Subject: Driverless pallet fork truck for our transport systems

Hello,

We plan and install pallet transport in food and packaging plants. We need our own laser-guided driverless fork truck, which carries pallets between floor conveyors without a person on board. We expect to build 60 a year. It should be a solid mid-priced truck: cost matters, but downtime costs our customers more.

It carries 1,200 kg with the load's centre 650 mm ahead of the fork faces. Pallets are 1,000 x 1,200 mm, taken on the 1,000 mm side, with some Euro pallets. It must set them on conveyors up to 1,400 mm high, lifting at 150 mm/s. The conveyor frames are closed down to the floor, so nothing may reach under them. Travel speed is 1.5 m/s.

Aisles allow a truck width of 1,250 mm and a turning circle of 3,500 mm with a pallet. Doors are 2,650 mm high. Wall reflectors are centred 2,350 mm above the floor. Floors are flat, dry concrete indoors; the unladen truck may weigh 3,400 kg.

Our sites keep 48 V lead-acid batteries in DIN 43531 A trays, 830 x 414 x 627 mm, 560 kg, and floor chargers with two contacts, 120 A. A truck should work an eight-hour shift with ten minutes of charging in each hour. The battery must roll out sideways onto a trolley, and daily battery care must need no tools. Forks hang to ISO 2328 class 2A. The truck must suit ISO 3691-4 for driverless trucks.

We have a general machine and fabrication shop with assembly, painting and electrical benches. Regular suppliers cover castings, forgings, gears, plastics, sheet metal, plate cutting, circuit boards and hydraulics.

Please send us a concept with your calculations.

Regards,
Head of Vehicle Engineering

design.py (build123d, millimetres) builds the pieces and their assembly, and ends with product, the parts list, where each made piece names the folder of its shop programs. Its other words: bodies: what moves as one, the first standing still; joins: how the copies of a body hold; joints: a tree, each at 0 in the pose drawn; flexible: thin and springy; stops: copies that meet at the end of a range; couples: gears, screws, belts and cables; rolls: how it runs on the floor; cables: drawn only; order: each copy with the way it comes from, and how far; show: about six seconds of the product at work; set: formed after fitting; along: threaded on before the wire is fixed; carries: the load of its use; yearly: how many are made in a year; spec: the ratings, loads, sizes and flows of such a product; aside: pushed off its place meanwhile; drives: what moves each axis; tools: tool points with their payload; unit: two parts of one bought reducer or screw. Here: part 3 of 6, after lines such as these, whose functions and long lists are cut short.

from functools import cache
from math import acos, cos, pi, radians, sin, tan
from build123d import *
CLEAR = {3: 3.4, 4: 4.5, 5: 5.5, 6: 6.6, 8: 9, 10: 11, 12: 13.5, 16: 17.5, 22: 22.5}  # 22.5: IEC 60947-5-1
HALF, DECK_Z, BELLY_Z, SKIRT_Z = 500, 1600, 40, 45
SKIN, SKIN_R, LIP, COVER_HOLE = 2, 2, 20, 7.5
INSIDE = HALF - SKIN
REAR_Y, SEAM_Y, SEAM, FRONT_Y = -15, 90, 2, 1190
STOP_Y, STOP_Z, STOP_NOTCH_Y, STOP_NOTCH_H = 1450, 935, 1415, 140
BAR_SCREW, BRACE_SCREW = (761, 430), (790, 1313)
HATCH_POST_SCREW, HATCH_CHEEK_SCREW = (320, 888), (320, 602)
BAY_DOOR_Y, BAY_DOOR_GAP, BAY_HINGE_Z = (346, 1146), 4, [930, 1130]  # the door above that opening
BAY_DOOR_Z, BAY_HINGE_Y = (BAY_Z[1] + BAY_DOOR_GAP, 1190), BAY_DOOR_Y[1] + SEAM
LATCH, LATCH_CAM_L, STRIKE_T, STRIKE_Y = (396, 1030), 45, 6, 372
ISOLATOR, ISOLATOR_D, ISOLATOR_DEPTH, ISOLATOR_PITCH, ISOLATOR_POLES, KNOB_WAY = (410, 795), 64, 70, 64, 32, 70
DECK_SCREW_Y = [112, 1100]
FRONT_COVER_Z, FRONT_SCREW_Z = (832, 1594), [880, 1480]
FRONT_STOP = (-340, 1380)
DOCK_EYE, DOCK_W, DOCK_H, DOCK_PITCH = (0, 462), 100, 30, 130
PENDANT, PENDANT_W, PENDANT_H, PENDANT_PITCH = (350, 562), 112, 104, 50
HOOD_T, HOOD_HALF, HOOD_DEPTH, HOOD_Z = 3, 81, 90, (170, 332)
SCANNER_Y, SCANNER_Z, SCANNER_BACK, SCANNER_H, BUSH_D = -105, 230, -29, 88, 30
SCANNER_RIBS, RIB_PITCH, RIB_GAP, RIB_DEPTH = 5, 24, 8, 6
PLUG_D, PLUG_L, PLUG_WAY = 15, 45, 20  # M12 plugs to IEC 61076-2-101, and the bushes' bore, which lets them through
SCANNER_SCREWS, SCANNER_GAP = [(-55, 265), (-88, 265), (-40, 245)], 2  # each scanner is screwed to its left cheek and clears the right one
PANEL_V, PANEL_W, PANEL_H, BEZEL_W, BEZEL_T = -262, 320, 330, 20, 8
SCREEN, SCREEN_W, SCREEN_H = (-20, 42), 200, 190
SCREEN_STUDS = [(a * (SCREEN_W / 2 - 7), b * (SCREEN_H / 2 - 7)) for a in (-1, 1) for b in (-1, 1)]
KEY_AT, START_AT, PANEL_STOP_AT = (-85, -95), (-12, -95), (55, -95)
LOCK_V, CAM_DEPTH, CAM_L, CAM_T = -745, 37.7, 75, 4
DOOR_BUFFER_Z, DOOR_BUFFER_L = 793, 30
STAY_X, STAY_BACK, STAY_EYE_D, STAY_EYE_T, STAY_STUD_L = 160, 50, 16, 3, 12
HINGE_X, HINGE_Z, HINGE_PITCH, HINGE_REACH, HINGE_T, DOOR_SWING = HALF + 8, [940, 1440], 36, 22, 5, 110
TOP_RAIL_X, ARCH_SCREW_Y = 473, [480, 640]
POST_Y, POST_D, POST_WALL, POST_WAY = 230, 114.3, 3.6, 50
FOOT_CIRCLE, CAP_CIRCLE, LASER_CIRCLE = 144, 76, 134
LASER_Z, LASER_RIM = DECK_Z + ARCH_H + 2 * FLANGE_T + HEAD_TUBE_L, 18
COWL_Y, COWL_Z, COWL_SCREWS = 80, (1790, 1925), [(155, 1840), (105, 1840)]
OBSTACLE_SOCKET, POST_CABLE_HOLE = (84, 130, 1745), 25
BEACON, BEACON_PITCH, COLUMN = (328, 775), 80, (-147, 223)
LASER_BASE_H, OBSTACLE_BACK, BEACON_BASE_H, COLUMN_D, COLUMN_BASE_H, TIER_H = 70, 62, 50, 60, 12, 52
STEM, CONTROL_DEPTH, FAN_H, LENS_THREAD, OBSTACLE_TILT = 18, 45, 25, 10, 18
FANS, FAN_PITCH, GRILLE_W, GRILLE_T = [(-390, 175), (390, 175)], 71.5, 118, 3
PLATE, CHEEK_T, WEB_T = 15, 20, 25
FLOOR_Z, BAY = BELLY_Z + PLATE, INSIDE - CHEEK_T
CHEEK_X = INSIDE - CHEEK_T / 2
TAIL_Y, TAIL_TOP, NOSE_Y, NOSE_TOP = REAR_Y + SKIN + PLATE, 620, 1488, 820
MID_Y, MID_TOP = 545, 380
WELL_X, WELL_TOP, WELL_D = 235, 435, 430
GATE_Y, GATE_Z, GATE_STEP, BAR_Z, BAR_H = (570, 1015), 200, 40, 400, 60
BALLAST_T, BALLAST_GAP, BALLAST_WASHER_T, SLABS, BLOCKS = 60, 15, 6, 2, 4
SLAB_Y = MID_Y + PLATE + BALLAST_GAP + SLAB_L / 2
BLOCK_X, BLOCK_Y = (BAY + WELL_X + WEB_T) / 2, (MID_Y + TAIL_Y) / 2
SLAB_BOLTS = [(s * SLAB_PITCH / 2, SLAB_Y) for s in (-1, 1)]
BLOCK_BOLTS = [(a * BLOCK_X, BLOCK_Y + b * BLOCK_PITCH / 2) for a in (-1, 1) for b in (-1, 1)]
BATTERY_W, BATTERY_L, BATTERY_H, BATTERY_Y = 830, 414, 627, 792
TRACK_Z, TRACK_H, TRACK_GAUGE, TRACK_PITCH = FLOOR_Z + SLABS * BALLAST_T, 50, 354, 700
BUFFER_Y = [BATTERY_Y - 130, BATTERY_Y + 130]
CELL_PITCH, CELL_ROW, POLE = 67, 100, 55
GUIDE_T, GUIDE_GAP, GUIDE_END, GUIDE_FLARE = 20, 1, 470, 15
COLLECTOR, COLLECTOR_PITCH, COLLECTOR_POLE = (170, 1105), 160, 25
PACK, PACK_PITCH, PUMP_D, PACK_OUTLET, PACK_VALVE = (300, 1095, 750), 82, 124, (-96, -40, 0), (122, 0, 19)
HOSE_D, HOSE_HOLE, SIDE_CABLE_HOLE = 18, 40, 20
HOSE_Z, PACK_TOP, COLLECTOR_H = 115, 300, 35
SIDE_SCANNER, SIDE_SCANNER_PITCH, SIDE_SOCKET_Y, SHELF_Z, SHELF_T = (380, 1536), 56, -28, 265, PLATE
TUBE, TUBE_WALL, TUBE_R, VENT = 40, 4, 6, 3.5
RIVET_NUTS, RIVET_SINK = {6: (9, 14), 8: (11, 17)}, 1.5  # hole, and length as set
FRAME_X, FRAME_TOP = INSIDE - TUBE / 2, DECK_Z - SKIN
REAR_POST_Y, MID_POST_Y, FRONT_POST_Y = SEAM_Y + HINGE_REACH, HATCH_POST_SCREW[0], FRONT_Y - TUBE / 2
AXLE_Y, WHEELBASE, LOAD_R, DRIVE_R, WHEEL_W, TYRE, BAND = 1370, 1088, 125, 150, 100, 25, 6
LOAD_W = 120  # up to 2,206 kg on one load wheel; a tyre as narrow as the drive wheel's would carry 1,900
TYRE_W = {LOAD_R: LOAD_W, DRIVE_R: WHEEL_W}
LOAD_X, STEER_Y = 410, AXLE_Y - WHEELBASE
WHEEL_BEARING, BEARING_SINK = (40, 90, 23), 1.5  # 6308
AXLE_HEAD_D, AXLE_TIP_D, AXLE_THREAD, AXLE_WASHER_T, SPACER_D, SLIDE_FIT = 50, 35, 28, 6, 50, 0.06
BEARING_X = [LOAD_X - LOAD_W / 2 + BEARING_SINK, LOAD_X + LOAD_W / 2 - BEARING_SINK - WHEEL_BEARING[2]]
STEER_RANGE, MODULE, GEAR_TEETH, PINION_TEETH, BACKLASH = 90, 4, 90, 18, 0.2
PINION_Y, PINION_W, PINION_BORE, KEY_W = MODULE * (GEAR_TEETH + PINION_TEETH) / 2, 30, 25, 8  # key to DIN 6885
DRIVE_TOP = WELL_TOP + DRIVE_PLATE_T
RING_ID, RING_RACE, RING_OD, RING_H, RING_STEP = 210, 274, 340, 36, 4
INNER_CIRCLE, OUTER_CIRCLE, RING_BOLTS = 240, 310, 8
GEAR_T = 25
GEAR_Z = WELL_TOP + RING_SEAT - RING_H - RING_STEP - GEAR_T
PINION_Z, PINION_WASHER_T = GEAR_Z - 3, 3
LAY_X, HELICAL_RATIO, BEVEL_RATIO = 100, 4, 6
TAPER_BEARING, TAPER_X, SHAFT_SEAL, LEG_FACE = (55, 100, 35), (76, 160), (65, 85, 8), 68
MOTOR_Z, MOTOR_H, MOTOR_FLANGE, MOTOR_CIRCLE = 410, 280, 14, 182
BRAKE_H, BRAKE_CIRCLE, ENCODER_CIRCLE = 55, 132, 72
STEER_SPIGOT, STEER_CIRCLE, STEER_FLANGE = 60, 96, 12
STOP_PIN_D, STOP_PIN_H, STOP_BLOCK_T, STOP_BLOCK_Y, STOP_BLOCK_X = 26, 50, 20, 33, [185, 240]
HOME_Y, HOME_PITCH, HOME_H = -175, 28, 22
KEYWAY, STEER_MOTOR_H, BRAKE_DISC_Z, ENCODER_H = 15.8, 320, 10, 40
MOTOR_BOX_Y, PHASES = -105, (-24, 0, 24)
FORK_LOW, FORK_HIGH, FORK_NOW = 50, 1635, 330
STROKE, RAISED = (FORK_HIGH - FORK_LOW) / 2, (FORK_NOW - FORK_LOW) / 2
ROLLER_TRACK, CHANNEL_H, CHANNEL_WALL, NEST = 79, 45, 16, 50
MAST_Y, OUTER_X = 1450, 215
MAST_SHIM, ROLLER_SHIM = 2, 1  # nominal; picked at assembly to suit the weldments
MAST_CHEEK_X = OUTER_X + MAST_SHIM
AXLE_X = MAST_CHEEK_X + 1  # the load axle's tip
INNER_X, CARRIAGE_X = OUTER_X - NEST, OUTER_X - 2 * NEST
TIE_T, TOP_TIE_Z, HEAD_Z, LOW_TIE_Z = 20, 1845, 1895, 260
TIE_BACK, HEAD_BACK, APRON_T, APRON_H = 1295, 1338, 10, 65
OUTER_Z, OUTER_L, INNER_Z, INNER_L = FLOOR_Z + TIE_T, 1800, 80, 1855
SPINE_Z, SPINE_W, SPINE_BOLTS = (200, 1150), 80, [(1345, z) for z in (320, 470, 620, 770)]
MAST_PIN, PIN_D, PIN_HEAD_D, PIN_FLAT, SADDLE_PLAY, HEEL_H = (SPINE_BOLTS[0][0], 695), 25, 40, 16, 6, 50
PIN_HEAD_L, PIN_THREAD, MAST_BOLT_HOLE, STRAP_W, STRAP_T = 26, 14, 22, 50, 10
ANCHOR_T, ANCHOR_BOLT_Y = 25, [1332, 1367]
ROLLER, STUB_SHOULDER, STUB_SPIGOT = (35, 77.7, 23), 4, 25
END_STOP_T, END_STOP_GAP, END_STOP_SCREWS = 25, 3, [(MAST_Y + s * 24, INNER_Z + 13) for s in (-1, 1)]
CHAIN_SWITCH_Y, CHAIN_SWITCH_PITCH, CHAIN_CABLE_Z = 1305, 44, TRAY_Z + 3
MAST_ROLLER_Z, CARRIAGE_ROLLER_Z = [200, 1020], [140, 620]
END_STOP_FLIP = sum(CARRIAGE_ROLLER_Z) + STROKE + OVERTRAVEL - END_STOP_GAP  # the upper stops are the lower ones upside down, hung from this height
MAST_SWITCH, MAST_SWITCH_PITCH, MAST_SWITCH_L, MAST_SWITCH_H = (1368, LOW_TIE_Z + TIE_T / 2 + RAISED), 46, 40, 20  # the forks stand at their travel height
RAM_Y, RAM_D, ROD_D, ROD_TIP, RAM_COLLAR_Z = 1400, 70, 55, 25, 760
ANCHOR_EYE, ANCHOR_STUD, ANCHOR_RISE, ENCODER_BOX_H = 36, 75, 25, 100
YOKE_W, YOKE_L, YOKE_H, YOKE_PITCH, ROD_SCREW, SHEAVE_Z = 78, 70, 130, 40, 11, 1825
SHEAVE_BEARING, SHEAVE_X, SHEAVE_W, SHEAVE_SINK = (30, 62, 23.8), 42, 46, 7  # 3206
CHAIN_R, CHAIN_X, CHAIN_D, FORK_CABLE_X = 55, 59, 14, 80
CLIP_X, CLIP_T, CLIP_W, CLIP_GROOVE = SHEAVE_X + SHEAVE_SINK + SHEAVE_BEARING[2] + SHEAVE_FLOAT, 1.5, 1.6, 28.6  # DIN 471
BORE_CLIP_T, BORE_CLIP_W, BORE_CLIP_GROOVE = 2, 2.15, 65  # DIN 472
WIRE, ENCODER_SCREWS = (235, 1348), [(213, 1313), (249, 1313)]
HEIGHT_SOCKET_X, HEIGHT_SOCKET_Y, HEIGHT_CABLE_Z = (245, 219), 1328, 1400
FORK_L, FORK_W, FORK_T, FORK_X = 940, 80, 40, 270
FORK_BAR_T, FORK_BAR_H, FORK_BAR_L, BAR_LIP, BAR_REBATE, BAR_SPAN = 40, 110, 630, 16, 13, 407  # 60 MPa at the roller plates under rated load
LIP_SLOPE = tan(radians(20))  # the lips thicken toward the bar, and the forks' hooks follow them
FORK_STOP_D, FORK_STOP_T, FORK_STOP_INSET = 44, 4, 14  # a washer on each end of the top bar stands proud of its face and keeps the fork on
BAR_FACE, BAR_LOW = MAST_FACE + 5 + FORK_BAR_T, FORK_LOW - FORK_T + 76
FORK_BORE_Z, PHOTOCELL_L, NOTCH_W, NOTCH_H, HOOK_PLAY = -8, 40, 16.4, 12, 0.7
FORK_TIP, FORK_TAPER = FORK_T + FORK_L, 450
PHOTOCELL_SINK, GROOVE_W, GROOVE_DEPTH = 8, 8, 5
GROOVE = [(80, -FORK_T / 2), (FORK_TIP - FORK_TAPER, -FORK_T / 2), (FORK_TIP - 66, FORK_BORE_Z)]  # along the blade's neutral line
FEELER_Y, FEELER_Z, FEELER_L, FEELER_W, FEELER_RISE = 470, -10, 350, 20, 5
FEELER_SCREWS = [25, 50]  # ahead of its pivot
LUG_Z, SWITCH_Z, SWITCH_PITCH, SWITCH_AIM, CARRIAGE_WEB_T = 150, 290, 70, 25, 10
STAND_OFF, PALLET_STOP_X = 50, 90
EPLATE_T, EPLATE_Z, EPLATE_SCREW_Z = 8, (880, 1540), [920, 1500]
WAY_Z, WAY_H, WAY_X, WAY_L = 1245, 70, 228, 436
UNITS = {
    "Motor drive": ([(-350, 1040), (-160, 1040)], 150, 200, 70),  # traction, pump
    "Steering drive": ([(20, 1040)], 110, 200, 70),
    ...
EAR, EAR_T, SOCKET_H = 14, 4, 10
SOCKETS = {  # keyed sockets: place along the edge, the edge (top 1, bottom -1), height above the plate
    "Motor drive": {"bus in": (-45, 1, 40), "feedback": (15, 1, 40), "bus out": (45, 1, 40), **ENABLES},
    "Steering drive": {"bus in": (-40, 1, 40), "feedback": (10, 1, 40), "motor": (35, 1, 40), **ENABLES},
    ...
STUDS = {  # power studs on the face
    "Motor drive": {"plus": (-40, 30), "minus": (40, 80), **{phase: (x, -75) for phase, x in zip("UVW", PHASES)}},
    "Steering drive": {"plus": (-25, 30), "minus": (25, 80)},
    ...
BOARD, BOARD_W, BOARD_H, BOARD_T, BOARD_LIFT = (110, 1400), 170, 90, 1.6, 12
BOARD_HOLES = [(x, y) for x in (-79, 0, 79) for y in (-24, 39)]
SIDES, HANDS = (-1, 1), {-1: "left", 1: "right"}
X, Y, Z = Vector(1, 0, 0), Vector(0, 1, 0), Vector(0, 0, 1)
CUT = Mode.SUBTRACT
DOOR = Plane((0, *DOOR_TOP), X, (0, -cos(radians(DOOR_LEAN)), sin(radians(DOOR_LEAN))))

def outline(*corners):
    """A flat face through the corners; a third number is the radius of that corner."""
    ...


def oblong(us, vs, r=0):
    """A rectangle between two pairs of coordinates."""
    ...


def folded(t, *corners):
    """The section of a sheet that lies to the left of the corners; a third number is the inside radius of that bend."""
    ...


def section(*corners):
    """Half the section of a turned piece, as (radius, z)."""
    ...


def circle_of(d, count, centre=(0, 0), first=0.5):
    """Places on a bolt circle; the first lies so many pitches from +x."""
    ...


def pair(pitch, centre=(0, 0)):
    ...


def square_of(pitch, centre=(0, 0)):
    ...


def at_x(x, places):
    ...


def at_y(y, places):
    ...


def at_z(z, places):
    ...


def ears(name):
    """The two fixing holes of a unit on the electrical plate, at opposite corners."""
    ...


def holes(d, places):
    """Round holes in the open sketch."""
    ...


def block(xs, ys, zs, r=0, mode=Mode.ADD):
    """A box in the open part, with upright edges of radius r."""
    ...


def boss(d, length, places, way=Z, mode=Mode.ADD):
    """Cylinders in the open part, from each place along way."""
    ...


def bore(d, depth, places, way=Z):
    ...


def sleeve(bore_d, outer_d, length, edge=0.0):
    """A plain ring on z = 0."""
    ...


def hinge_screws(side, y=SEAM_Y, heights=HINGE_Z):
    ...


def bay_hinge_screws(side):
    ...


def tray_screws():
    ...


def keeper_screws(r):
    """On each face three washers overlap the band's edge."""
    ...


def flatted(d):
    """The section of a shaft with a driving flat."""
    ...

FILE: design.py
def make_brake():
    with BuildPart() as p:
        boss(150, BRAKE_H, [(0, 0, 0)])
        chamfer(p.edges().sort_by(Axis.Z)[-1], 2)
        bore(30, BRAKE_H, [(0, 0, 0)])
        bore(118, 10.4, [(0, 0, BRAKE_DISC_Z - 0.2)])
        bore(CLEAR[6], BRAKE_H, at_z(0, circle_of(BRAKE_CIRCLE, 3)))
        bore(4, 12, at_z(BRAKE_H, pair(ENCODER_CIRCLE)), -Z)
    return p.part


def make_brake_disc():
    with BuildPart() as p:
        boss(115, 10, [(0, 0, 0)])
        extrude(flatted(19), 10, mode=CUT)
    return p.part


def make_traction_encoder():
    with BuildPart() as p:
        revolve(section((6.05, 0), (42, 0), (42, 3), (29, 3), (29, ENCODER_H, 3), (0, ENCODER_H), (0, 27), (6.05, 27)), Axis.Z)
        bore(CLEAR[4], 3, at_z(0, pair(ENCODER_CIRCLE)))
    return p.part


def make_steering_motor():
    """Planetary gearbox, motor and encoder, on the flange at z = 0."""
    spigot = (STEER_SPIGOT - SLIDE_FIT) / 2
    with BuildPart() as p:
        revolve(section((15.05, -20), (spigot - 1, -20), (spigot, -19), (spigot, 0), (55, 0), (55, STEER_FLANGE), (40, STEER_FLANGE), (40, 120), (36, 120), (36, 128),
                        (39, 128), (39, 280, 4), (28, 280), (28, STEER_MOTOR_H, 4), (0, STEER_MOTOR_H), (0, 40), (15.05, 40)), Axis.Z)
        bore(CLEAR[6], STEER_FLANGE, at_z(0, circle_of(STEER_CIRCLE, 4)))
    return p.part


def make_home_sensor():
    """Looks along +y at the stop pin."""
    with BuildPart() as p:
        block((-21, 21), (-12, -HOME_Y - INNER_CIRCLE / 2 - STOP_PIN_D / 2 - 4), (0, HOME_H), 4)
        bore(CLEAR[5], HOME_H, at_z(0, pair(HOME_PITCH)))
    return p.part


def key_outline():
    return Plane.YZ * oblong((-KEY_W / 2, KEY_W / 2), (4, 26), 3.9)


def make_steering_shaft():
    with BuildPart() as p:
        top, seat = DRIVE_TOP - PINION_Z + 39.9, PINION_BORE / 2 - 0.015
        revolve(section((4, 1), (seat - 1, 1), (seat, 2), (seat, PINION_W), (15, PINION_W), (15, top), (0, top), (0, 21), (4, 21)), Axis.Z)
        extrude(Pos(PINION_BORE / 2 - 4, 0, 0) * key_outline(), 7, dir=X, mode=CUT)
    return p.part


def make_pinion_key():
    with BuildPart() as p:
        extrude(Pos(PINION_BORE / 2 - 4, 0, 0) * key_outline(), 7, dir=X)
    return p.part


def race(bearing):
    return bearing[0] + 0.3 * (bearing[1] - bearing[0])


@cache
def inner_ring(bearing):
    return sleeve(bearing[0], race(bearing), bearing[2], 0.6)


@cache
def outer_ring(bearing):
    return sleeve(race(bearing) + 0.04, bearing[1], bearing[2], 0.6)


@cache
def band(r):
    return sleeve(2 * (r - TYRE), 2 * (r - TYRE + BAND), TYRE_W[r])


@cache
def tyre(r):
    with BuildPart() as p:
        revolve(section((r - TYRE + BAND, 0), (r, 0, 6), (r, TYRE_W[r], 6), (r - TYRE + BAND, TYRE_W[r])), Axis.Z)
    return p.part


# Bought lifting gear


def make_ram_barrel():
    """Single-acting; the rod's collar runs between two steps of the bore."""
    gland, r = RAM_COLLAR_Z + 30 + STROKE, ROD_D / 2
    with BuildPart() as p:
        revolve(section((6, 0), (RAM_D / 2, 0), (RAM_D / 2, gland + 70, 3), (r + 0.05, gland + 70), (r + 0.05, gland), (r + 2.5, gland), (r + 2.5, RAM_COLLAR_Z),
                        (r + 0.5, RAM_COLLAR_Z), (r + 0.5, 28), (0, 28), (0, 20), (6, 20)), Axis.Z)
        bore(HOSE_D, RAM_D / 2, [(0, 0, HOSE_Z - OUTER_Z)], -Y)
    return p.part


def make_ram_rod():
    top, r, tip = HEAD_Z - YOKE_H - OUTER_Z, ROD_D / 2, ROD_TIP / 2 - 0.05
    with BuildPart() as p:
        revolve(section((0, RAM_COLLAR_Z - 100), (r, RAM_COLLAR_Z - 100), (r, RAM_COLLAR_Z), (r + 2.45, RAM_COLLAR_Z), (r + 2.45, RAM_COLLAR_Z + 30),
                        (r, RAM_COLLAR_Z + 30), (r, top), (tip, top), (tip, top + 19), (tip - 1, top + 20), (0, top + 20)), Axis.Z)
    return p.part


@cache
def make_chain_anchor():
    with BuildPart() as p:
        block((-13, 13), (-10, 10), (0, ANCHOR_EYE), 3)
        boss(16, ANCHOR_STUD, [(0, 0, 0)], -Z)
        boss(7, 32, [(-16, 0, ANCHOR_EYE - 10)], X)
    return p.part


@cache
def make_circlip():
    with BuildPart() as p:
        with BuildSketch():
            Circle(18.5)
            Circle(CLIP_GROOVE / 2, mode=CUT)
            add(oblong((0, 20), (-1.5, 1.5)), mode=CUT)
        extrude(amount=CLIP_T)
    return p.part


@cache
def make_bore_circlip():
    with BuildPart() as p:
        with BuildSketch():
            Circle(BORE_CLIP_GROOVE / 2)
            Circle(27, mode=CUT)
            add(oblong((0, BORE_CLIP_GROOVE), (-5, 5)), mode=CUT)
        extrude(amount=BORE_CLIP_T)
    return p.part


def feeler_screws(x):
    return [(x, FEELER_Y + y, FEELER_Z) for y in FEELER_SCREWS]


@cache
def make_fork():
    """The back of the shank lies on y = 0, the top of the blade on z = 0."""
    low = BAR_LOW - FORK_LOW
    top, tip, throat = low + BAR_SPAN, FORK_TIP, -BAR_LIP - HOOK_PLAY
    root = throat - 12 * LIP_SLOPE
    with BuildPart() as p:
        with BuildSketch(Plane.YZ):
            add(outline((0, -FORK_T, 22), (tip - FORK_TAPER, -FORK_T), (tip, -16, 3), (tip, 0, 3), (FORK_T, 0, 18), (FORK_T, top + 25, 12), (-32, top + 25, 6),
                        (-32, top - 12), (root, top - 12), (throat, top), (0, top), (0, low - HOOK_PLAY), (throat, low - HOOK_PLAY), (root, low + 12), (-32, low + 12),
                        (-32, low - 22, 6), (0, low - 22)))
        extrude(amount=FORK_W / 2, both=True)
        with BuildSketch(Plane.XY.offset(-FORK_T)):
            add(outline((-FORK_W / 2, -40), (FORK_W / 2, -40), (FORK_W / 2, tip, 25), (-FORK_W / 2, tip, 25)))
        extrude(amount=600, mode=Mode.INTERSECT)
        bore(8, tip - GROOVE[-1][0], [(0, tip, FORK_BORE_Z)], -Y)
        bore(11, PHOTOCELL_SINK, [(0, tip, FORK_BORE_Z)], -Y)
        with BuildSketch(Plane.YZ):
            with Locations(GROOVE[-1]):
                SlotOverall(26, GROOVE_W + 1)
        extrude(amount=FORK_W / 2, both=True, mode=CUT)
        for s in SIDES:
            extrude(Plane.YZ.offset(s * FORK_W / 2) * folded(GROOVE_W, *[(y, z - GROOVE_W / 2) for y, z in GROOVE]), GROOVE_DEPTH, dir=X * -s, mode=CUT)
        bore(5, 12, feeler_screws(FORK_W / 2), -X)
        bore(16, 25, [(0, -BAR_LIP / 2 - 0.5, top)])
    return p.part


@cache
def make_photocell():
    with BuildPart() as p:
        boss(8, PHOTOCELL_L, [(0, 0, 0)], -Z)
        boss(10, 2, [(0, 0, 0)])
    return p.part


def make_feeler_switch():
    """Lies against the blade's inner side at x = 0, with the lever's pivot on the x axis."""
    with BuildPart() as p:
        block((0, FEELER_W), (-8, FEELER_SCREWS[-1] + 12), (-16, -FEELER_Z - 1), 3)
        block((4, FEELER_W - 4), (-8, 9), (-9, -FEELER_Z), mode=CUT)
        boss(6, FEELER_W, [(0, 0, 0)], X)
        bore(CLEAR[5], FEELER_W, [(0, y, 0) for y in FEELER_SCREWS], X)
    return p.part


def make_feeler_lever():
    """Stands above the blade until a pallet presses it down."""
    with BuildPart() as p:
        block((2, FEELER_W), (-FEELER_L, -12), (-2, 6), 3)
        block((4.1, FEELER_W - 4.1), (-14, 0), (-2, 6))
        boss(14, FEELER_W - 8.2, [(4.1, 0, 0)], X)
        bore(6.1, FEELER_W, [(0, 0, 0)], X)
    return p.part


@cache
def make_chain_switch():
    """The taut chain holds its plunger in."""
    with BuildPart() as p:
        block((-28, 28), (-15, 15), (0, EAR_T), 4)
        block((-12, 12), (-15, 15), (0, 115), 3)
        boss(12, RAM_Y - CHAIN_R - CHAIN_D / 2 - CHAIN_SWITCH_Y, [(0, 0, 100)], Y)
        bore(CLEAR[5], EAR_T, at_z(0, pair(CHAIN_SWITCH_PITCH)))
    return p.part


def make_mast_switch():
    """Sees the end of the inner mast's low tie, 5 away, while the forks are 300 to 360 high; its socket points along -x."""
    half, ear = MAST_SWITCH_L / 2, MAST_SWITCH_PITCH / 2
    with BuildPart() as p:
        block((-half, half), (-ear - 9, ear + 9), (0, EAR_T), 4)
        block((-half, half), (-15, 15), (0, MAST_SWITCH_H), 3)
        boss(12, SOCKET_H, [(-half, 0, MAST_SWITCH_H / 2)], -X)
        bore(CLEAR[6], EAR_T, [(0, s * ear, 0) for s in SIDES])
    return p.part


def make_pallet_switch():
    """An optical switch behind the forks' faces. Its steep beam ends level with the blades, 20 ahead of the pallet stops: it sees only a pallet that is home."""
    with BuildPart() as p:
        block((-45, 45), (-15, 15), (0, EAR_T), 4)
        block((-26, 26), (-45, 45), (0, 36), 5)
        boss(18, 15, [(0, 35, 25)], Y.rotate(Axis.X, SWITCH_AIM))
        bore(CLEAR[5], EAR_T, at_z(0, pair(SWITCH_PITCH)))
    return p.part


def make_height_encoder():
    """Hangs below z = 0, with its wire on the axis and a socket for each output."""
    with BuildPart() as p:
        block((-33, 27), (-51, 14), (-ENCODER_BOX_H, 0), 8)
        fillet(p.edges().group_by(Axis.Z)[0], 5)
        boss(9, 12, [(0, 0, 0)])
        boss(12, SOCKET_H, [(x - WIRE[0], HEIGHT_SOCKET_Y - WIRE[1], -ENCODER_BOX_H) for x in HEIGHT_SOCKET_X], -Z)
        bore(5, 14, [(x - WIRE[0], y - WIRE[1], 0) for x, y in ENCODER_SCREWS], -Z)
    return p.part


def make_wire_eye():
    with BuildPart() as p:
        boss(6, 14, [(0, 0, 0)])
        boss(10, 12, [(0, 0, 0)], -Z)
    return p.part


def make_power_pack():
    """Valve block in the middle, tank below and motor above; the filler with its dipstick and the hand lowering knob stand above the battery door's sill."""
    back = FRONT_Y - PLATE - PACK[1]
    with BuildPart() as p:
        revolve(section((0, -260), (75, -260, 15), (75, -50), (PUMP_D / 2, -50), (PUMP_D / 2, PACK_TOP, 12), (0, PACK_TOP)), Axis.Z)
        block((-76, 76), (-76, back), (-50, 50), 6)
        boss(24, 20, [PACK_OUTLET], X)
        boss(38, 55, [(76, 0, 0)], X)
        for stalk, spot in ((10, (100, 0)), (22, (60, 60))):
            boss(stalk, 120, at_z(0, [spot]))
            boss(30, 18, at_z(120, [spot]))
        boss(14, 15, [(x, 0, PACK_TOP) for x in PHASES])
        bore(10, 20, at_y(back, pair(PACK_PITCH)), -Y)
    return p.part


# Bought supply and controls


def make_battery():
    """24 cells in a steel tray, linked in series; the two free poles are at +x, with the water filling's coupling between them. Its hoses are left off."""
    lid = BATTERY_H - 30
    xs = [(k - 5.5) * CELL_PITCH for k in range(12)]
    with BuildPart() as p:
        block((-BATTERY_W / 2, BATTERY_W / 2), (-BATTERY_L / 2, BATTERY_L / 2), (0, BATTERY_H), 6)
        block((6 - BATTERY_W / 2, BATTERY_W / 2 - 6), (6 - BATTERY_L / 2, BATTERY_L / 2 - 6), (lid - 15, BATTERY_H), mode=CUT)
        with BuildSketch(Plane.XY.offset(lid - 15)):
            with GridLocations(CELL_PITCH, 2 * CELL_ROW, 12, 2):
                Rectangle(CELL_PITCH - 3, 2 * CELL_ROW - 4)
        extrude(amount=15)
        with BuildSketch(Plane.XY.offset(lid)):
            with GridLocations(CELL_PITCH, 2 * CELL_ROW, 12, 2):
                Circle(14)
            with Locations(*[(x + CELL_PITCH / 2, s * (CELL_ROW + POLE * (-1) ** k)) for k, x in enumerate(xs[:-1]) for s in SIDES]):
                SlotCenterToCenter(CELL_PITCH, 24)
            with Locations((xs[0], 0)):
                SlotCenterToCenter(2 * (CELL_ROW - POLE), 24, rotation=90)
            with Locations((xs[-1], 0)):  # the coupling
                Circle(10)
            with Locations(*[(xs[-1], s * (CELL_ROW - POLE)) for s in SIDES]):
                Circle(12)
        extrude(amount=20)
    return p.part


@cache
def make_roller_track():
    """A channel of rollers along x, with a guide flange at +y whose ends flare out to the width of the gate."""
    edge, half = (BATTERY_L - TRACK_GAUGE) / 2 + GUIDE_GAP, BATTERY_W / 2
    with BuildPart() as p:
        with BuildSketch(Plane.YZ):
            add(outline((-30, 0), (edge + 4, 0), (edge + 4, 4), (-26, 4), (-26, TRACK_H - 8), (-30, TRACK_H - 8)))
        extrude(amount=450, both=True)
        extrude(folded(4, (-GUIDE_END, edge + GUIDE_FLARE), (-half, edge, 20), (half, edge, 20), (GUIDE_END, edge + GUIDE_FLARE)), TRACK_H + 25)
        rollers = [(x, TRACK_H - 20) for x in range(-400, 401, 100)]
        boss(40, 50, at_y(-23, rollers), Y)
        boss(12, edge + 26, at_y(-26, rollers), Y)
        bore(CLEAR[8], 4, at_z(0, pair(TRACK_PITCH)))
    return p.part


@cache
def make_battery_buffer():
    with BuildPart() as p:
        boss(40, BAY - BATTERY_W / 2, [(0, 0, 0)])
        boss(8, 16, [(0, 0, 0)], -Z)
    return p.part


def make_collector():
    with BuildPart() as p:
        block((-100, 100), (-45, 45), (-20, 0), 8)
        for x, _ in pair(70):
            block((x - 22, x + 22), (-35, 35), (-26, -20), 5)
        boss(16, COLLECTOR_H, at_z(0, pair(2 * COLLECTOR_POLE)))
        bore(8, 18, at_z(0, pair(COLLECTOR_PITCH)), -Z)
    return p.part


def make_isolator():
    """Its flange lies on z = 0, its case and two studs below."""
    half = ISOLATOR_PITCH / 2 + 8
    with BuildPart() as p:
        block((-half, half), (-half, half), (0, EAR_T), 6)
        boss(ISOLATOR_D, ISOLATOR_DEPTH, [(0, 0, 0)], -Z)
        boss(14, SOCKET_H, at_z(-ISOLATOR_DEPTH, pair(ISOLATOR_POLES)), -Z)
        bore(12.1, 30, [(0, 0, EAR_T)], -Z)
        bore(18.2, 4.2, [(0, 0, EAR_T - 30)])
        bore(CLEAR[5], EAR_T, at_z(0, square_of(ISOLATOR_PITCH)))
    return p.part


def make_isolator_knob():
    """A collar keeps it in the case. Its grip stands out of the right cover, less far than the safety edge."""
    with BuildPart() as p:
        boss(12, 30, [(0, 0, EAR_T + 0.1)], -Z)
        boss(18, 4, [(0, 0, EAR_T + 0.1 - 30)])
        boss(KNOB_WAY - 8, LIP - EAR_T, [(0, 0, EAR_T + 0.1)])
        block((-7, 7), (-29, 29), (LIP, LIP + 22), 5)
        bore(8, 14, [(-7, 18, LIP + 12)], X)  # for a padlock
    return p.part


@cache
def control_unit(name):
    """A case with two ears on z = 0, its sockets along an edge and its power studs on the face."""
    _, w, h, depth = UNITS[name]
    with BuildPart() as p:
        block((-w / 2, w / 2), (-h / 2, h / 2), (0, depth), 4)
        chamfer(p.edges().group_by(Axis.Z)[-1], 2)
        block((-w / 2 - EAR, w / 2 + EAR), (-h / 2, h / 2), (0, EAR_T), 4)
        bore(CLEAR[5], EAR_T, at_z(0, ears(name)))
        for x, edge, height in SOCKETS.get(name, {}).values():
            boss(11, SOCKET_H, [(x, edge * h / 2, height)], Y * edge)
        if name in STUDS:
            boss(14, SOCKET_H, at_z(depth, STUDS[name].values()))
    return p.part


@cache
def make_board_spacer():
    with BuildPart() as p:
        with BuildSketch():
            RegularPolygon(2.75, 6, major_radius=False)
        extrude(amount=BOARD_LIFT)
        boss(3, 6, [(0, 0, 0)], -Z)
        bore(3, 8, [(0, 0, BOARD_LIFT)], -Z)
    return p.part

@cache
def make_fan():
    with BuildPart() as p:
        with BuildSketch():
            RectangleRounded(80, 80, 4)
            Circle(38, mode=CUT)
            Circle(16)
            with PolarLocations(27, 7):
                Rectangle(26, 3, rotation=20)
            holes(4, square_of(FAN_PITCH))
        extrude(amount=-FAN_H)
    return p.part


@cache
def grommet(d, wall, cable=6):
    r, way = d / 2, cable / 2 + 0.5
    with BuildPart() as p:
        revolve(section((way, -2), (r - 0.5, -2), (r + 1, -0.5), (r + 1, 0), (r, 0), (r, wall), (r + 3, wall), (r + 3, wall + 2), (way, wall + 2)), Axis.Z)
    return p.part


def make_post_grommet():
    """A plain grommet, as it lies on the round wall of the post; the hole points along +x."""
    r, inside = POST_CABLE_HOLE / 2, POST_D - 2 * POST_WALL
    with BuildPart() as p:
        boss(2 * r + 6, POST_D, [(0, 0, 0)], X)
        Cylinder(POST_D / 2, POST_D, mode=CUT)
        boss(2 * r, POST_D, [(0, 0, 0)], X)
        with BuildPart():
            boss(2 * r + 2, POST_D, [(0, 0, 0)], X)
            Cylinder(inside / 2, POST_D, mode=Mode.INTERSECT)
        Cylinder(POST_D / 2 + 2, POST_D, mode=Mode.INTERSECT)
        Cylinder(inside / 2 - 2, POST_D, mode=CUT)
        bore(PLUG_WAY, POST_D, [(0, 0, 0)], X)
    return p.part


@cache
def make_edge_trim():
    """Clips over the lower edge of a cable way, which lies on z = 0."""
    half = EPLATE_T / 2
    with BuildPart() as p:
        profile = outline((-half, -12), (-half, 0), (half, 0), (half, -12), (half + 2.5, -12), (half + 2.5, 3, 3), (-half - 2.5, 3, 3), (-half - 2.5, -12))
        extrude(Plane.YZ * profile, WAY_L / 2 - 10, both=True)
    return p.part


@cache
def make_side_scanner():
    """Hangs under z = 0, ahead of the wheel and the wing. It scans at 180 above the floor, from 104 degrees outward to 52 inward past the lowered forks."""
    with BuildPart() as p:
        block((-43, 43), (-43, 43), (-65, 0), 40)
        boss(72, 40, [(0, 0, -65)], -Z)
        boss(14, SHELF_T + SOCKET_H, [(0, SIDE_SOCKET_Y, 0)])
        bore(5, 12, at_z(0, pair(SIDE_SCANNER_PITCH)), -Z)
    return p.part


# Bought sensors, lamps and controls on the outside


def make_laser_base():
    with BuildPart() as p:
        revolve(section((0, -LASER_BASE_H), (50, -LASER_BASE_H, 4), (52, 0), (75, 0), (75, LASER_RIM, 3), (10.05, LASER_RIM), (10.05, -20), (0, -20)), Axis.Z)
        bore(CLEAR[5], LASER_RIM, at_z(0, circle_of(LASER_CIRCLE, 3)))
    return p.part


def make_laser_head():
    with BuildPart() as p:
        revolve(section((0, -19.9), (10, -19.9), (10, LASER_RIM + 1), (55, LASER_RIM + 1), (49, 84, 8), (0, 84)), Axis.Z)
        bore(42, 20, [(0, 44, 50)], Y)
    return p.part


def scanner_socket():
    return Vector(0, SCANNER_BACK - SCANNER_Y, SCANNER_SCREWS[0][1] - SCANNER_Z)


def obstacle_socket():
    return Vector(OBSTACLE_SOCKET) - (0, POST_Y, COWL_Z[0])


@cache
def make_scanner_plug():
    r = PLUG_D / 2
    with BuildPart() as p:
        revolve(section((6, 1), (r, 1), (r, 13), (r - 1, 14), (r - 1, PLUG_L - 12), (4.5, PLUG_L), (0, PLUG_L), (0, SOCKET_H), (6, SOCKET_H)), Axis.Z)
    return p.part


def make_safety_scanner():
    """Hung upside down; the optics go under z = 0. It is plugged in before it is slid into the hood, and the plug goes through the bush."""
    half, back = HOOD_HALF - HOOD_T, SCANNER_BACK - SCANNER_Y
    with BuildPart() as p:
        extrude(outline((half - SCANNER_GAP, back), (-half, back), (-half, -half, half - 4), (half - SCANNER_GAP, -half, half - 4)), SCANNER_H)
        fillet(p.edges().group_by(Axis.Z)[-1].filter_by(lambda e: e.center().Y < back - 1), 24)
        with BuildSketch(Plane.XY.offset(SCANNER_H)):
            with GridLocations(RIB_PITCH, 0, SCANNER_RIBS, 1):
                Rectangle(RIB_GAP, 2 * half)
        extrude(amount=-RIB_DEPTH, mode=CUT)
        boss(12, SOCKET_H, [scanner_socket()], Y)
        bore(5, 12, [(-half, y - SCANNER_Y, z - SCANNER_Z) for y, z in SCANNER_SCREWS], X)
    return p.part


def make_scanner_optics():
    with BuildPart() as p:
        revolve(section((0, 0), (72, 0), (72, -12), (64, -14), (52, -68, 5), (0, -68)), Axis.Z)
    return p.part


def make_obstacle_scanner():
    """The post's axis is at y = 0 and the cowl's lower edge at z = 0; the scan plane, square to the head, falls over the door and meets the floor 5 m out."""
    half, near, port = POST_D / 2, COWL_Y - POST_Y + 8, obstacle_socket()
    with BuildPart() as p:
        block((-half, half - SCANNER_GAP), (near, -OBSTACLE_BACK), (-10, 60), 4)
        with BuildSketch(Plane.YZ):
            add(outline((-OBSTACLE_BACK, -3), (near - 68, -3, 14), (near - 68, -62, 14), (-OBSTACLE_BACK - 22, -76, 10)))
        extrude(amount=66, both=True)
        boss(62, 62, [(0, near - 28, -48)], (-Z).rotate(Axis.X, OBSTACLE_TILT))
        extrude(Plane.YZ.offset(-66) * oblong((-OBSTACLE_BACK - 85, -OBSTACLE_BACK - 25), (-55, -16), 5), 2, dir=X, mode=CUT)  # sunk side cover
        block((half, port.X + 12), (port.Y - 20, port.Y), (port.Z - 12, port.Z + 12), 3)
        boss(12, SOCKET_H, [port], Y)
        bore(5, 12, [(-half, y - POST_Y, z - COWL_Z[0]) for y, z in COWL_SCREWS], X)
    return p.part


def make_beacon_base():
    top = BEACON_BASE_H
    with BuildPart() as p:
        revolve(section((0, -STEM), (9, -STEM), (9, 0), (59, 0), (61, top), (57, top), (57, top + LENS_THREAD), (0, top + LENS_THREAD)), Axis.Z)
        bore(5, 14, at_z(0, pair(BEACON_PITCH)))
    return p.part


def make_beacon_lens():
    with BuildPart() as p:
        revolve(section((57, 0), (61, 0), (57, 130, 35), (0, 130), (0, 127), (54, 127, 32), (57, LENS_THREAD + 4)), Axis.Z)
    return p.part


def make_column_base():
    with BuildPart() as p:
        revolve(section((0, -STEM), (11, -STEM), (11, 0), (COLUMN_D / 2, 0), (COLUMN_D / 2, COLUMN_BASE_H), (0, COLUMN_BASE_H)), Axis.Z)
    return p.part


def make_column_light():
    with BuildPart() as p:
        boss(COLUMN_D, TIER_H, [(0, 0, 0)])
        chamfer(p.edges().filter_by(GeomType.CIRCLE), 2)
    return p.part


def make_sounder():
    with BuildPart() as p:
        revolve(section((0, 0), (COLUMN_D / 2, 0), (COLUMN_D / 2, 72, 8), (0, 72)), Axis.Z)
    return p.part


@cache
def make_aerial():
    with BuildPart() as p:
        revolve(section((0, -STEM), (6, -STEM), (6, 0), (10, 0), (10, 8), (5.5, 16), (3.5, 175, 2), (0, 175)), Axis.Z)
    return p.part


def panel_control(*head):
    """A 22 mm control: its neck and contacts lie below the panel's face at z = 0."""
    return section((0, -CONTROL_DEPTH), (10, -CONTROL_DEPTH), (10, -STEM), (11, -STEM), (11, 0), *head)


@cache
def make_stop_button():
    with BuildPart() as p:
        revolve(panel_control((16, 0), (16, 9), (11, 9), (11, 17), (20, 17), (20, 31, 7), (0, 31)), Axis.Z)
    return p.part


def make_start_button():
    with BuildPart() as p:
        revolve(panel_control((15, 0), (15, 9), (12, 9), (12, 13, 2), (0, 13)), Axis.Z)
    return p.part


def make_mode_switch():
    with BuildPart() as p:
        revolve(panel_control((15, 0), (15, 10, 2), (0, 10)), Axis.Z)
        block((-3, 3), (-13, 13), (10, 24), 2)
    return p.part


def make_screen():
    with BuildPart() as p:
        block((-SCREEN_W / 2, SCREEN_W / 2), (-SCREEN_H / 2, SCREEN_H / 2), (0, 4), 4)
        block((15 - SCREEN_W / 2, SCREEN_W / 2 - 15), (15 - SCREEN_H / 2, SCREEN_H / 2 - 15), (-CONTROL_DEPTH, 0), 3)
        boss(4, 10, at_z(0, SCREEN_STUDS), -Z)
    return p.part


def make_docking_sensor():
    """Its window reaches through the rear plate, below z = 0."""
    with BuildPart() as p:
        block((-DOCK_W / 2, DOCK_W / 2), (-DOCK_H / 2, DOCK_H / 2), (-PLATE - SKIN, 30), 4)
        block((-DOCK_PITCH / 2 - 8, DOCK_PITCH / 2 + 8), (-DOCK_H / 2, DOCK_H / 2), (0, EAR_T), 4)
        bore(CLEAR[5], EAR_T, at_z(0, pair(DOCK_PITCH)))
    return p.part


def make_pendant_socket():
    with BuildPart() as p:
        block((-34, 34), (-22, 22), (0, EAR_T), 8)
        boss(28, 46, [(0, 0, -30)])
        bore(20, 10, [(0, 0, 6)])
        bore(CLEAR[5], EAR_T, at_z(0, pair(PENDANT_PITCH)))
    return p.part


@cache
def make_frame_leaf():
    """Hinge half with the pin, the outer knuckles and two stop lugs."""
    back, swing = HALF - HINGE_X, radians(DOOR_SWING)
    heel = Vector(cos(swing), sin(swing)) * back
    toe = heel + Vector(sin(swing), -cos(swing)) * 15
    with BuildPart() as p:
        block((back, back + HINGE_T), (0, 38), (-40, 40))
        boss(15.6, 80, [(0, 0, -40)])
        for z in (-40, 31):
            extrude(Pos(0, 0, z) * outline((back + 1, 1), (heel.X, heel.Y), (toe.X, toe.Y), (8, 20), (back + 1, 20)), 9)
        bore(17, 30.2, [(0, 0, -15.1)])
        boss(8, 32, [(0, 0, -16)])
        bore(CLEAR[6], HINGE_T, [(back, HINGE_REACH, s * HINGE_PITCH / 2) for s in SIDES], X)
    return p.part


@cache
def make_door_leaf():
    face = HALF - HINGE_X + HINGE_T
    with BuildPart() as p:
        block((face - HINGE_T, face), (-38, -9), (-30, 30))
        block((face - HINGE_T, face), (-10, 0), (-15, 15))
        boss(15.6, 30, [(0, 0, -15)])
        bore(8.1, 30, [(0, 0, -15)])
        bore(CLEAR[6], HINGE_T, [(face, -HINGE_REACH, s * HINGE_PITCH / 2) for s in SIDES], -X)
    return p.part


def lock_housing(depth):
    with BuildPart() as p:
        revolve(section((6.05, 0.1 - depth), (11, 0.1 - depth), (11, 0), (14, 0), (13, 4), (6.05, 4)), Axis.Z)
    return p.part


def lock_plug(depth, winged=False):
    """With a key's slot, or a wing for the fingers."""
    with BuildPart() as p:
        boss(12, depth + 4.1, [(0, 0, -depth)])
        boss(17, 3, [(0, 0, 4.1)])
        if winged:
            block((-4, 4), (-25, 25), (7, 23), 3)
        else:
            block((-1, 1), (-9, 9), (5, 8), mode=CUT)
        block((-4, 4), (-4, 4), (0.2 - depth - CAM_T, -depth))
        bore(5, 14, [(0, 0, -depth - CAM_T)])
    return p.part


def lock_cam(depth, length):
    with BuildPart() as p:
        with BuildSketch(Plane.XY.offset(-depth)):
            add(oblong((-10, 10), (-length, 10), 6))
            Rectangle(8, 8, mode=CUT)
        extrude(amount=-CAM_T)
    return p.part


def make_stay_stud():
    with BuildPart() as p:
        boss(6, STAY_STUD_L, [(0, 0, 0)])
    return p.part


def make_door_buffer():
    with BuildPart() as p:
        boss(20, DOOR_BUFFER_L, [(0, 0, 0)])
        bore(6, 12, [(0, 0, 0)])
    return p.part


# Standard fasteners: head diameter or width across flats, head height and key size

HEADS = {
    "ISO4762": {3: (5.5, 3, 2.5), 4: (7, 4, 3), 5: (8.5, 5, 4), 6: (10, 6, 5), 8: (13, 8, 6), 10: (16, 10, 8), 12: (18, 12, 10), 16: (24, 16, 14)},
    "ISO7380": {4: (7.6, 2.2, 2.5), 5: (9.5, 2.75, 3), 6: (10.5, 3.3, 4), 8: (14, 4.4, 5)},
    "ISO10642": {8: (17.9, 0, 5)},
    "ISO4017": {12: (18, 7.5, 0), 16: (24, 10, 0)},
    "ISO4026": {8: (8, 0, 4)},
}
NUTS = {4: (7, 3.2), 6: (10, 5.2), 12: (18, 6), 16: (24, 14.8), 22: (27, 6)}


@cache
def screw(standard, d, length):
    across, height, key = HEADS[standard][d]
    r = across / 2
    head = {
        "ISO4762": [(d / 2, 0), (r, 0), (r, 0.9 * height), (0.9 * r, height)],
        "ISO7380": [(d / 2, 0), (r, 0), (r, 0.15 * height), (0.9 * r, 0.4 * height), (0.46 * r, height)],
        "ISO10642": [(d / 2, d / 2 - r), (r, 0)],
    }.get(standard, [(d / 2, 0)])
    with BuildPart() as p:
        revolve(section((0, -length), (d / 2 - 0.5, -length), (d / 2, 0.5 - length), *head, (0, head[-1][1])), Axis.Z)
        with BuildSketch(Plane.XY.offset(height)):
            RegularPolygon((key or across) / 2, 6, major_radius=False)
        if key:
            extrude(amount=-0.55 * (height or key), mode=CUT)
        else:
            extrude(amount=-height)
    return p.part


@cache
def nut(d):
    across, height = NUTS[d]
    with BuildPart() as p:
        with BuildSketch():
            RegularPolygon(across / 2, 6, major_radius=False)
            Circle(d / 2, mode=CUT)
        extrude(amount=height)
    return p.part


@cache
def rivet_nut(d):
    """Countersunk, as set in the tube's wall."""
    hole, length = RIVET_NUTS[d]
    r, rim, bulge = hole / 2, hole / 2 + RIVET_SINK, -TUBE_WALL - 1.5
    with BuildPart() as p:
        revolve(section((d / 2, 0), (rim, 0), (r, -RIVET_SINK), (r, -TUBE_WALL), (rim, -TUBE_WALL), (rim, bulge), (r, bulge), (r, -length), (d / 2, -length)), Axis.Z)
    return p.part


@cache
def make_clinch_nut():
    with BuildPart() as p:
        revolve(section((3, -0.9), (4.35, -0.9), (4.35, 0), (5.5, 0), (5.5, 4), (3, 4)), Axis.Z)
    return p.part


# Where the copies stand


def facing(way, places):
    """Locations whose z axis points along way."""
    return [Plane(p, z_dir=way).location for p in places]


def outward(x, places, way=1):
    """The same on both sides of the truck, left first; way -1 turns them inward."""
    return [at for s in SIDES for at in facing(X * (s * way), at_x(s * x, places))]


def both(x, y=0, z=0):
    return [Pos(s * x, y, z) for s in SIDES]


def rearward(y, places):
    """Facing the rear, with their own y upward."""
    return [Plane((x, y, z), X, -Y).location for x, z in places]


def on(frame, locations):
    return [frame * at for at in locations]


def up(z, places):
    return [Pos(x, y, z) for x, y in places]


def down(z, places):
    return facing(-Z, at_z(z, places))


def on_rims(hubs, r, lift):
    return [hub * at for hub in hubs for at in down(-lift, keeper_screws(r)) + up(TYRE_W[r] + lift, keeper_screws(r))]


STEER = Pos(0, STEER_Y, 0)
PINION = STEER * Pos(0, PINION_Y, PINION_Z) * Rot(0, 0, 180 / PINION_TEETH)
WHEEL = STEER * Plane((0, 0, DRIVE_R), Y, X).location
HUB = WHEEL * Pos(0, 0, WHEEL_W / 2) * Rot(180, 0, 0)
INNER, CARRIAGE = Pos(0, 0, RAISED), Pos(0, 0, 2 * RAISED)
PANEL = DOOR.location * Pos(0, PANEL_V, 0)
BAY_LATCH, ISOLATOR_SEAT = Plane((HALF, *LATCH), -Z, X).location, Plane((HALF - LIP, *ISOLATOR), Y, X).location
HINGES = [Pos(HINGE_X, y, z) for y, heights in ((SEAM_Y, HINGE_Z), (BAY_HINGE_Y, BAY_HINGE_Z)) for z in heights]
AXLE, SHEAVE, POST = [(AXLE_Y, LOAD_R)], [(RAM_Y, SHEAVE_Z + RAISED)], (0, POST_Y)
LOAD_HUBS = outward(LOAD_X - LOAD_W / 2, AXLE)
STUBS = on(INNER, outward(INNER_X, [(MAST_Y, z) for z in MAST_ROLLER_Z])) + on(CARRIAGE, outward(CARRIAGE_X, [(MAST_Y, z) for z in CARRIAGE_ROLLER_Z]))
ROLLERS = [at * Pos(0, 0, STUB_SHOULDER + ROLLER_SHIM) for at in STUBS]
PADS = [at * Pos(0, 0, ROLLER[2]) for at in ROLLERS]
FORKS = both(FORK_X, BAR_FACE, FORK_NOW)
FORK_STOPS = on(CARRIAGE, outward(FORK_BAR_L / 2, [(BAR_FACE - FORK_STOP_INSET, BAR_LOW + BAR_SPAN - FORK_BAR_H / 2)]))
FEELER = FORKS[0] * Pos(FORK_W / 2, FEELER_Y, FEELER_Z)
ANCHOR_SEATS = [(pair(2 * CHAIN_X, (0, RAM_Y - CHAIN_R)), SPINE_Z[1], ANCHOR_T), (pair(2 * CHAIN_X, (0, RAM_Y + CHAIN_R)), LUG_Z + 2 * RAISED, TIE_T)]
WING_STOPS = outward(BAY, [(STOP_Y, STOP_Z)])
STOPS = [*WING_STOPS, *facing(Y, at_y(FRONT_Y + SKIN, [FRONT_STOP])), PANEL * Pos(*PANEL_STOP_AT, SKIN)]
BLOCK_TOP, BRAKE_Z = FLOOR_Z + BLOCKS * BALLAST_T, MOTOR_Z + MOTOR_H
BOARD_POSTS = [(BOARD[0] + x, BOARD[1] + z) for x, z in BOARD_HOLES]
TIERS = [Pos(*COLUMN, DECK_Z + COLUMN_BASE_H + k * TIER_H) for k in range(4)]
STAY_ENDS = [*down(FRAME_TOP - TUBE, [(STAY_X, REAR_POST_Y)]), *on(DOOR.location, facing(-Y, [(STAY_X, -SKIN, -STAY_BACK)]))]
RIVETED = [("Cross tube-1", STAY_ENDS[0])] + [
    (post, at) for post, places in (("Rear post-2", hinge_screws(1)), ("Front post-2", bay_hinge_screws(1))) for at in facing(X, at_x(INSIDE, places))
] + [
    (f"{tube}-{k}", at) for k, s in enumerate(SIDES, 1) for tube, way, places in (
        ("Mid post", X * s, at_x(s * INSIDE, [HATCH_POST_SCREW])),
        ("Mid post", -Y, [(s * FRAME_X, MID_POST_Y - TUBE / 2, z) for z in EPLATE_SCREW_Z]),
        ("Front post", Y, [(s * FRAME_X, FRONT_Y, z) for z in FRONT_SCREW_Z]),
        ("Top rail", Z, [(s * TOP_RAIL_X, y, FRAME_TOP) for y in DECK_SCREW_Y]),
        ("Side brace", X * s, at_x(s * INSIDE, [BRACE_SCREW])),
        ("Side brace", X * -s, at_x(s * (INSIDE - TUBE), tray_screws())),
    ) for at in facing(way, places)
]

PLACES = {
    "Floor": [Pos(0, 0, BELLY_Z)],
    "Cheek": both(CHEEK_X),
    "Rear plate": [Pos(0, TAIL_Y, 0)],
    "Mid bulkhead": [Pos(0, MID_Y + PLATE, 0)],
    "Front bulkhead": [Pos(0, FRONT_Y, 0)],
    "Well web": both(WELL_X + WEB_T / 2),
    "Mast cheek": both(MAST_CHEEK_X + WEB_T / 2),
    "Scanner shelf": [Pos(0, 0, SHELF_Z + SHELF_T / 2) * Rot(0, 90 - 90 * s, 0) for s in SIDES],
    "Ballast slab": [Pos(0, SLAB_Y, FLOOR_Z + k * BALLAST_T) for k in range(SLABS)],
    "Ballast block": [at for k in range(BLOCKS) for at in both(BLOCK_X, BLOCK_Y, FLOOR_Z + k * BALLAST_T)],
    "Ballast washer": up(BLOCK_TOP, BLOCK_BOLTS) + up(TRACK_Z, SLAB_BOLTS),
    "Roller track": [Pos(0, BATTERY_Y + s * TRACK_GAUGE / 2, TRACK_Z) * Rot(0, 0, 90 - 90 * s) for s in SIDES],
    "Battery": [Pos(0, BATTERY_Y, TRACK_Z + TRACK_H)],
    "Battery bar": both(CHEEK_X),
    "Battery buffer": outward(BAY, [(y, BAR_Z + BAR_H / 2) for y in BUFFER_Y], -1),
    "Rear guide": [Pos(0, 0, TAIL_TOP)],
    "Front guide": [Pos(0, 0, NOSE_TOP)],
    "Collector": up(BELLY_Z, [COLLECTOR]),
    "Power pack": [Pos(*PACK)],
    "Load hub": LOAD_HUBS,
    "Load band": LOAD_HUBS,
    "Load tyre": LOAD_HUBS,
    "Load keeper": on_rims(LOAD_HUBS, LOAD_R, 0),
    "Wheel bearing inner": [at for x in BEARING_X for at in outward(x, AXLE)],
    "Wheel bearing outer": [at for x in BEARING_X for at in outward(x, AXLE)],
    "Bearing spacer": outward(BEARING_X[0] + WHEEL_BEARING[2], AXLE),
    "Axle spacer": outward(MAST_CHEEK_X + WEB_T, AXLE),
    "Load axle": outward(AXLE_X, AXLE),
    "Axle washer": outward(MAST_CHEEK_X, AXLE, -1),
    "Drive plate": [STEER * Pos(0, 0, WELL_TOP)],
    "Slewing outer": [STEER * Pos(0, 0, GEAR_Z + GEAR_T + RING_STEP)],
    "Slewing inner": [STEER * Pos(0, 0, GEAR_Z + GEAR_T)],
    "Steering gear": [STEER * Pos(0, 0, GEAR_Z)],
    "Gear leg": [STEER],
    "Input pinion": [STEER],
    "Layshaft": [STEER * Pos(LAY_X, 0, 0)],
    "Wheel shaft": [WHEEL],
    "Taper bearing": [WHEEL * Pos(0, 0, z) for z in TAPER_X],
    "Shaft seal": [WHEEL * Pos(0, 0, LEG_FACE)],
    "Drive hub": [HUB],
    "Drive band": [HUB],
    "Drive tyre": [HUB],
    "Drive keeper": on_rims([HUB], DRIVE_R, 0),
    "Traction stator": [STEER * Pos(0, 0, MOTOR_Z)],
    "Traction rotor": [STEER * Pos(0, 0, MOTOR_Z)],
    "Brake": [STEER * Pos(0, 0, BRAKE_Z)],
    "Brake disc": [STEER * Pos(0, 0, BRAKE_Z + BRAKE_DISC_Z)],
    "Traction encoder": [STEER * Pos(0, 0, BRAKE_Z + BRAKE_H)],
    "Steering motor": [STEER * Pos(0, PINION_Y, DRIVE_TOP)],
    "Steering shaft": [PINION],
    "Pinion key": [PINION],
    "Steering pinion": [PINION],
    "Pinion washer": [PINION * Rot(180, 0, 0)],
    "Stop pin": [STEER * Pos(0, -INNER_CIRCLE / 2, GEAR_Z + GEAR_T + RING_H)],
    "Stop block": [STEER * Pos(0, STOP_BLOCK_Y, DRIVE_TOP) * Rot(0, 0, 90 - 90 * s) for s in SIDES],
    "Home sensor": [STEER * Pos(0, HOME_Y, DRIVE_TOP)],
    "Mast foot": [Pos(0, 0, FLOOR_Z)],
    "Outer upright": [Pos(s * OUTER_X, MAST_Y, OUTER_Z) * Rot(0, 0, 90 * s) for s in SIDES],
    "Mast spine": both(OUTER_X - WEB_T / 2),
    "Mast shim": both(OUTER_X + MAST_SHIM / 2),
    "Mast pin": [Plane((s * (MAST_CHEEK_X + WEB_T - PIN_HEAD_L), *MAST_PIN), Z * -s, X * s).location for s in SIDES],
    "Mast strap": both(MAST_CHEEK_X + WEB_T + STRAP_T / 2),
    "Top tie": [Pos(0, 0, TOP_TIE_Z)],
    "Tie apron": [Pos(0, TIE_BACK + 10, TOP_TIE_Z)],
    "Anchor plate": [Pos(0, 0, SPINE_Z[1])],
    "Ram barrel": [Pos(0, RAM_Y, OUTER_Z)],
    "Ram rod": [INNER * Pos(0, RAM_Y, OUTER_Z)],
    "Inner upright": [INNER * Pos(s * INNER_X, MAST_Y, INNER_Z) * Rot(0, 0, 90 * s) for s in SIDES],
    "Mast head": [INNER * Pos(0, 0, HEAD_Z)],
    "Low tie": [INNER * Pos(0, 0, LOW_TIE_Z)],
    "Roller stub": STUBS,
    "Roller shim": [at * Pos(0, 0, STUB_SHOULDER) for at in STUBS],
    "Roller inner": ROLLERS,
    "Roller outer": ROLLERS,
    "Thrust pad": PADS,
    "Carriage stop": [INNER * at * end for end in (Pos(), Pos(0, 0, END_STOP_FLIP) * Rot(0, 180, 0)) for at in both(INNER_X - CHANNEL_WALL - END_STOP_T / 2)],
    "Yoke": [INNER * Pos(0, RAM_Y, HEAD_Z)],
    "Sheave pin": facing(X, at_x(0, SHEAVE)),
    "Sheave spacer": outward(YOKE_W / 2, SHEAVE),
    "Sheave": outward(SHEAVE_X, SHEAVE),
    "Sheave bearing inner": outward(SHEAVE_X + SHEAVE_SINK, SHEAVE),
    "Sheave bearing outer": outward(SHEAVE_X + SHEAVE_SINK, SHEAVE),
    "Circlip": outward(CLIP_X, SHEAVE),
    "Bore circlip": outward(SHEAVE_X + SHEAVE_SINK, SHEAVE, -1),
    "Chain anchor": [at for places, z, t in ANCHOR_SEATS for at in up(z + t + ANCHOR_RISE, places)],
    "Anchor lock nut": [at for places, z, t in ANCHOR_SEATS for at in up(z + t, places)],
    "Anchor nut": [at for places, z, _ in ANCHOR_SEATS for at in down(z, places)],
    "Chain switch": both(CHAIN_X, CHAIN_SWITCH_Y, SPINE_Z[1] + ANCHOR_T),
    "Mast switch": [Plane((WEB_T - OUTER_X, *MAST_SWITCH), Y, X).location],
    "Height encoder": up(TOP_TIE_Z, [WIRE]),
    "Wire eye": up(HEAD_Z + RAISED, [WIRE]),
    "Roller plate": on(CARRIAGE, both(CARRIAGE_X - TIE_T / 2)),
    "Fork bar": [CARRIAGE * Plane((0, BAR_FACE, BAR_LOW + BAR_SPAN * (s > 0)), X * s, -Y).location for s in SIDES],
    "Chain lug": [CARRIAGE * Pos(0, 0, LUG_Z)],
    "Carriage web": [CARRIAGE * Pos(0, BAR_FACE - 8, 0)],
    "Pallet stop": on(CARRIAGE, both(PALLET_STOP_X)),
    "Pallet switch": [CARRIAGE * Plane((0, BAR_FACE - 8, SWITCH_Z), X, Y).location],
    "Fork": FORKS,
    "Fork stop": FORK_STOPS,
    "Feeler switch": [FEELER],
    "Feeler lever": [FEELER * Rot(-FEELER_RISE, 0, 0)],
    "Photocell": facing(Y, at_y(BAR_FACE + FORK_TIP - PHOTOCELL_SINK, pair(2 * FORK_X, (0, FORK_NOW + FORK_BORE_Z)))),
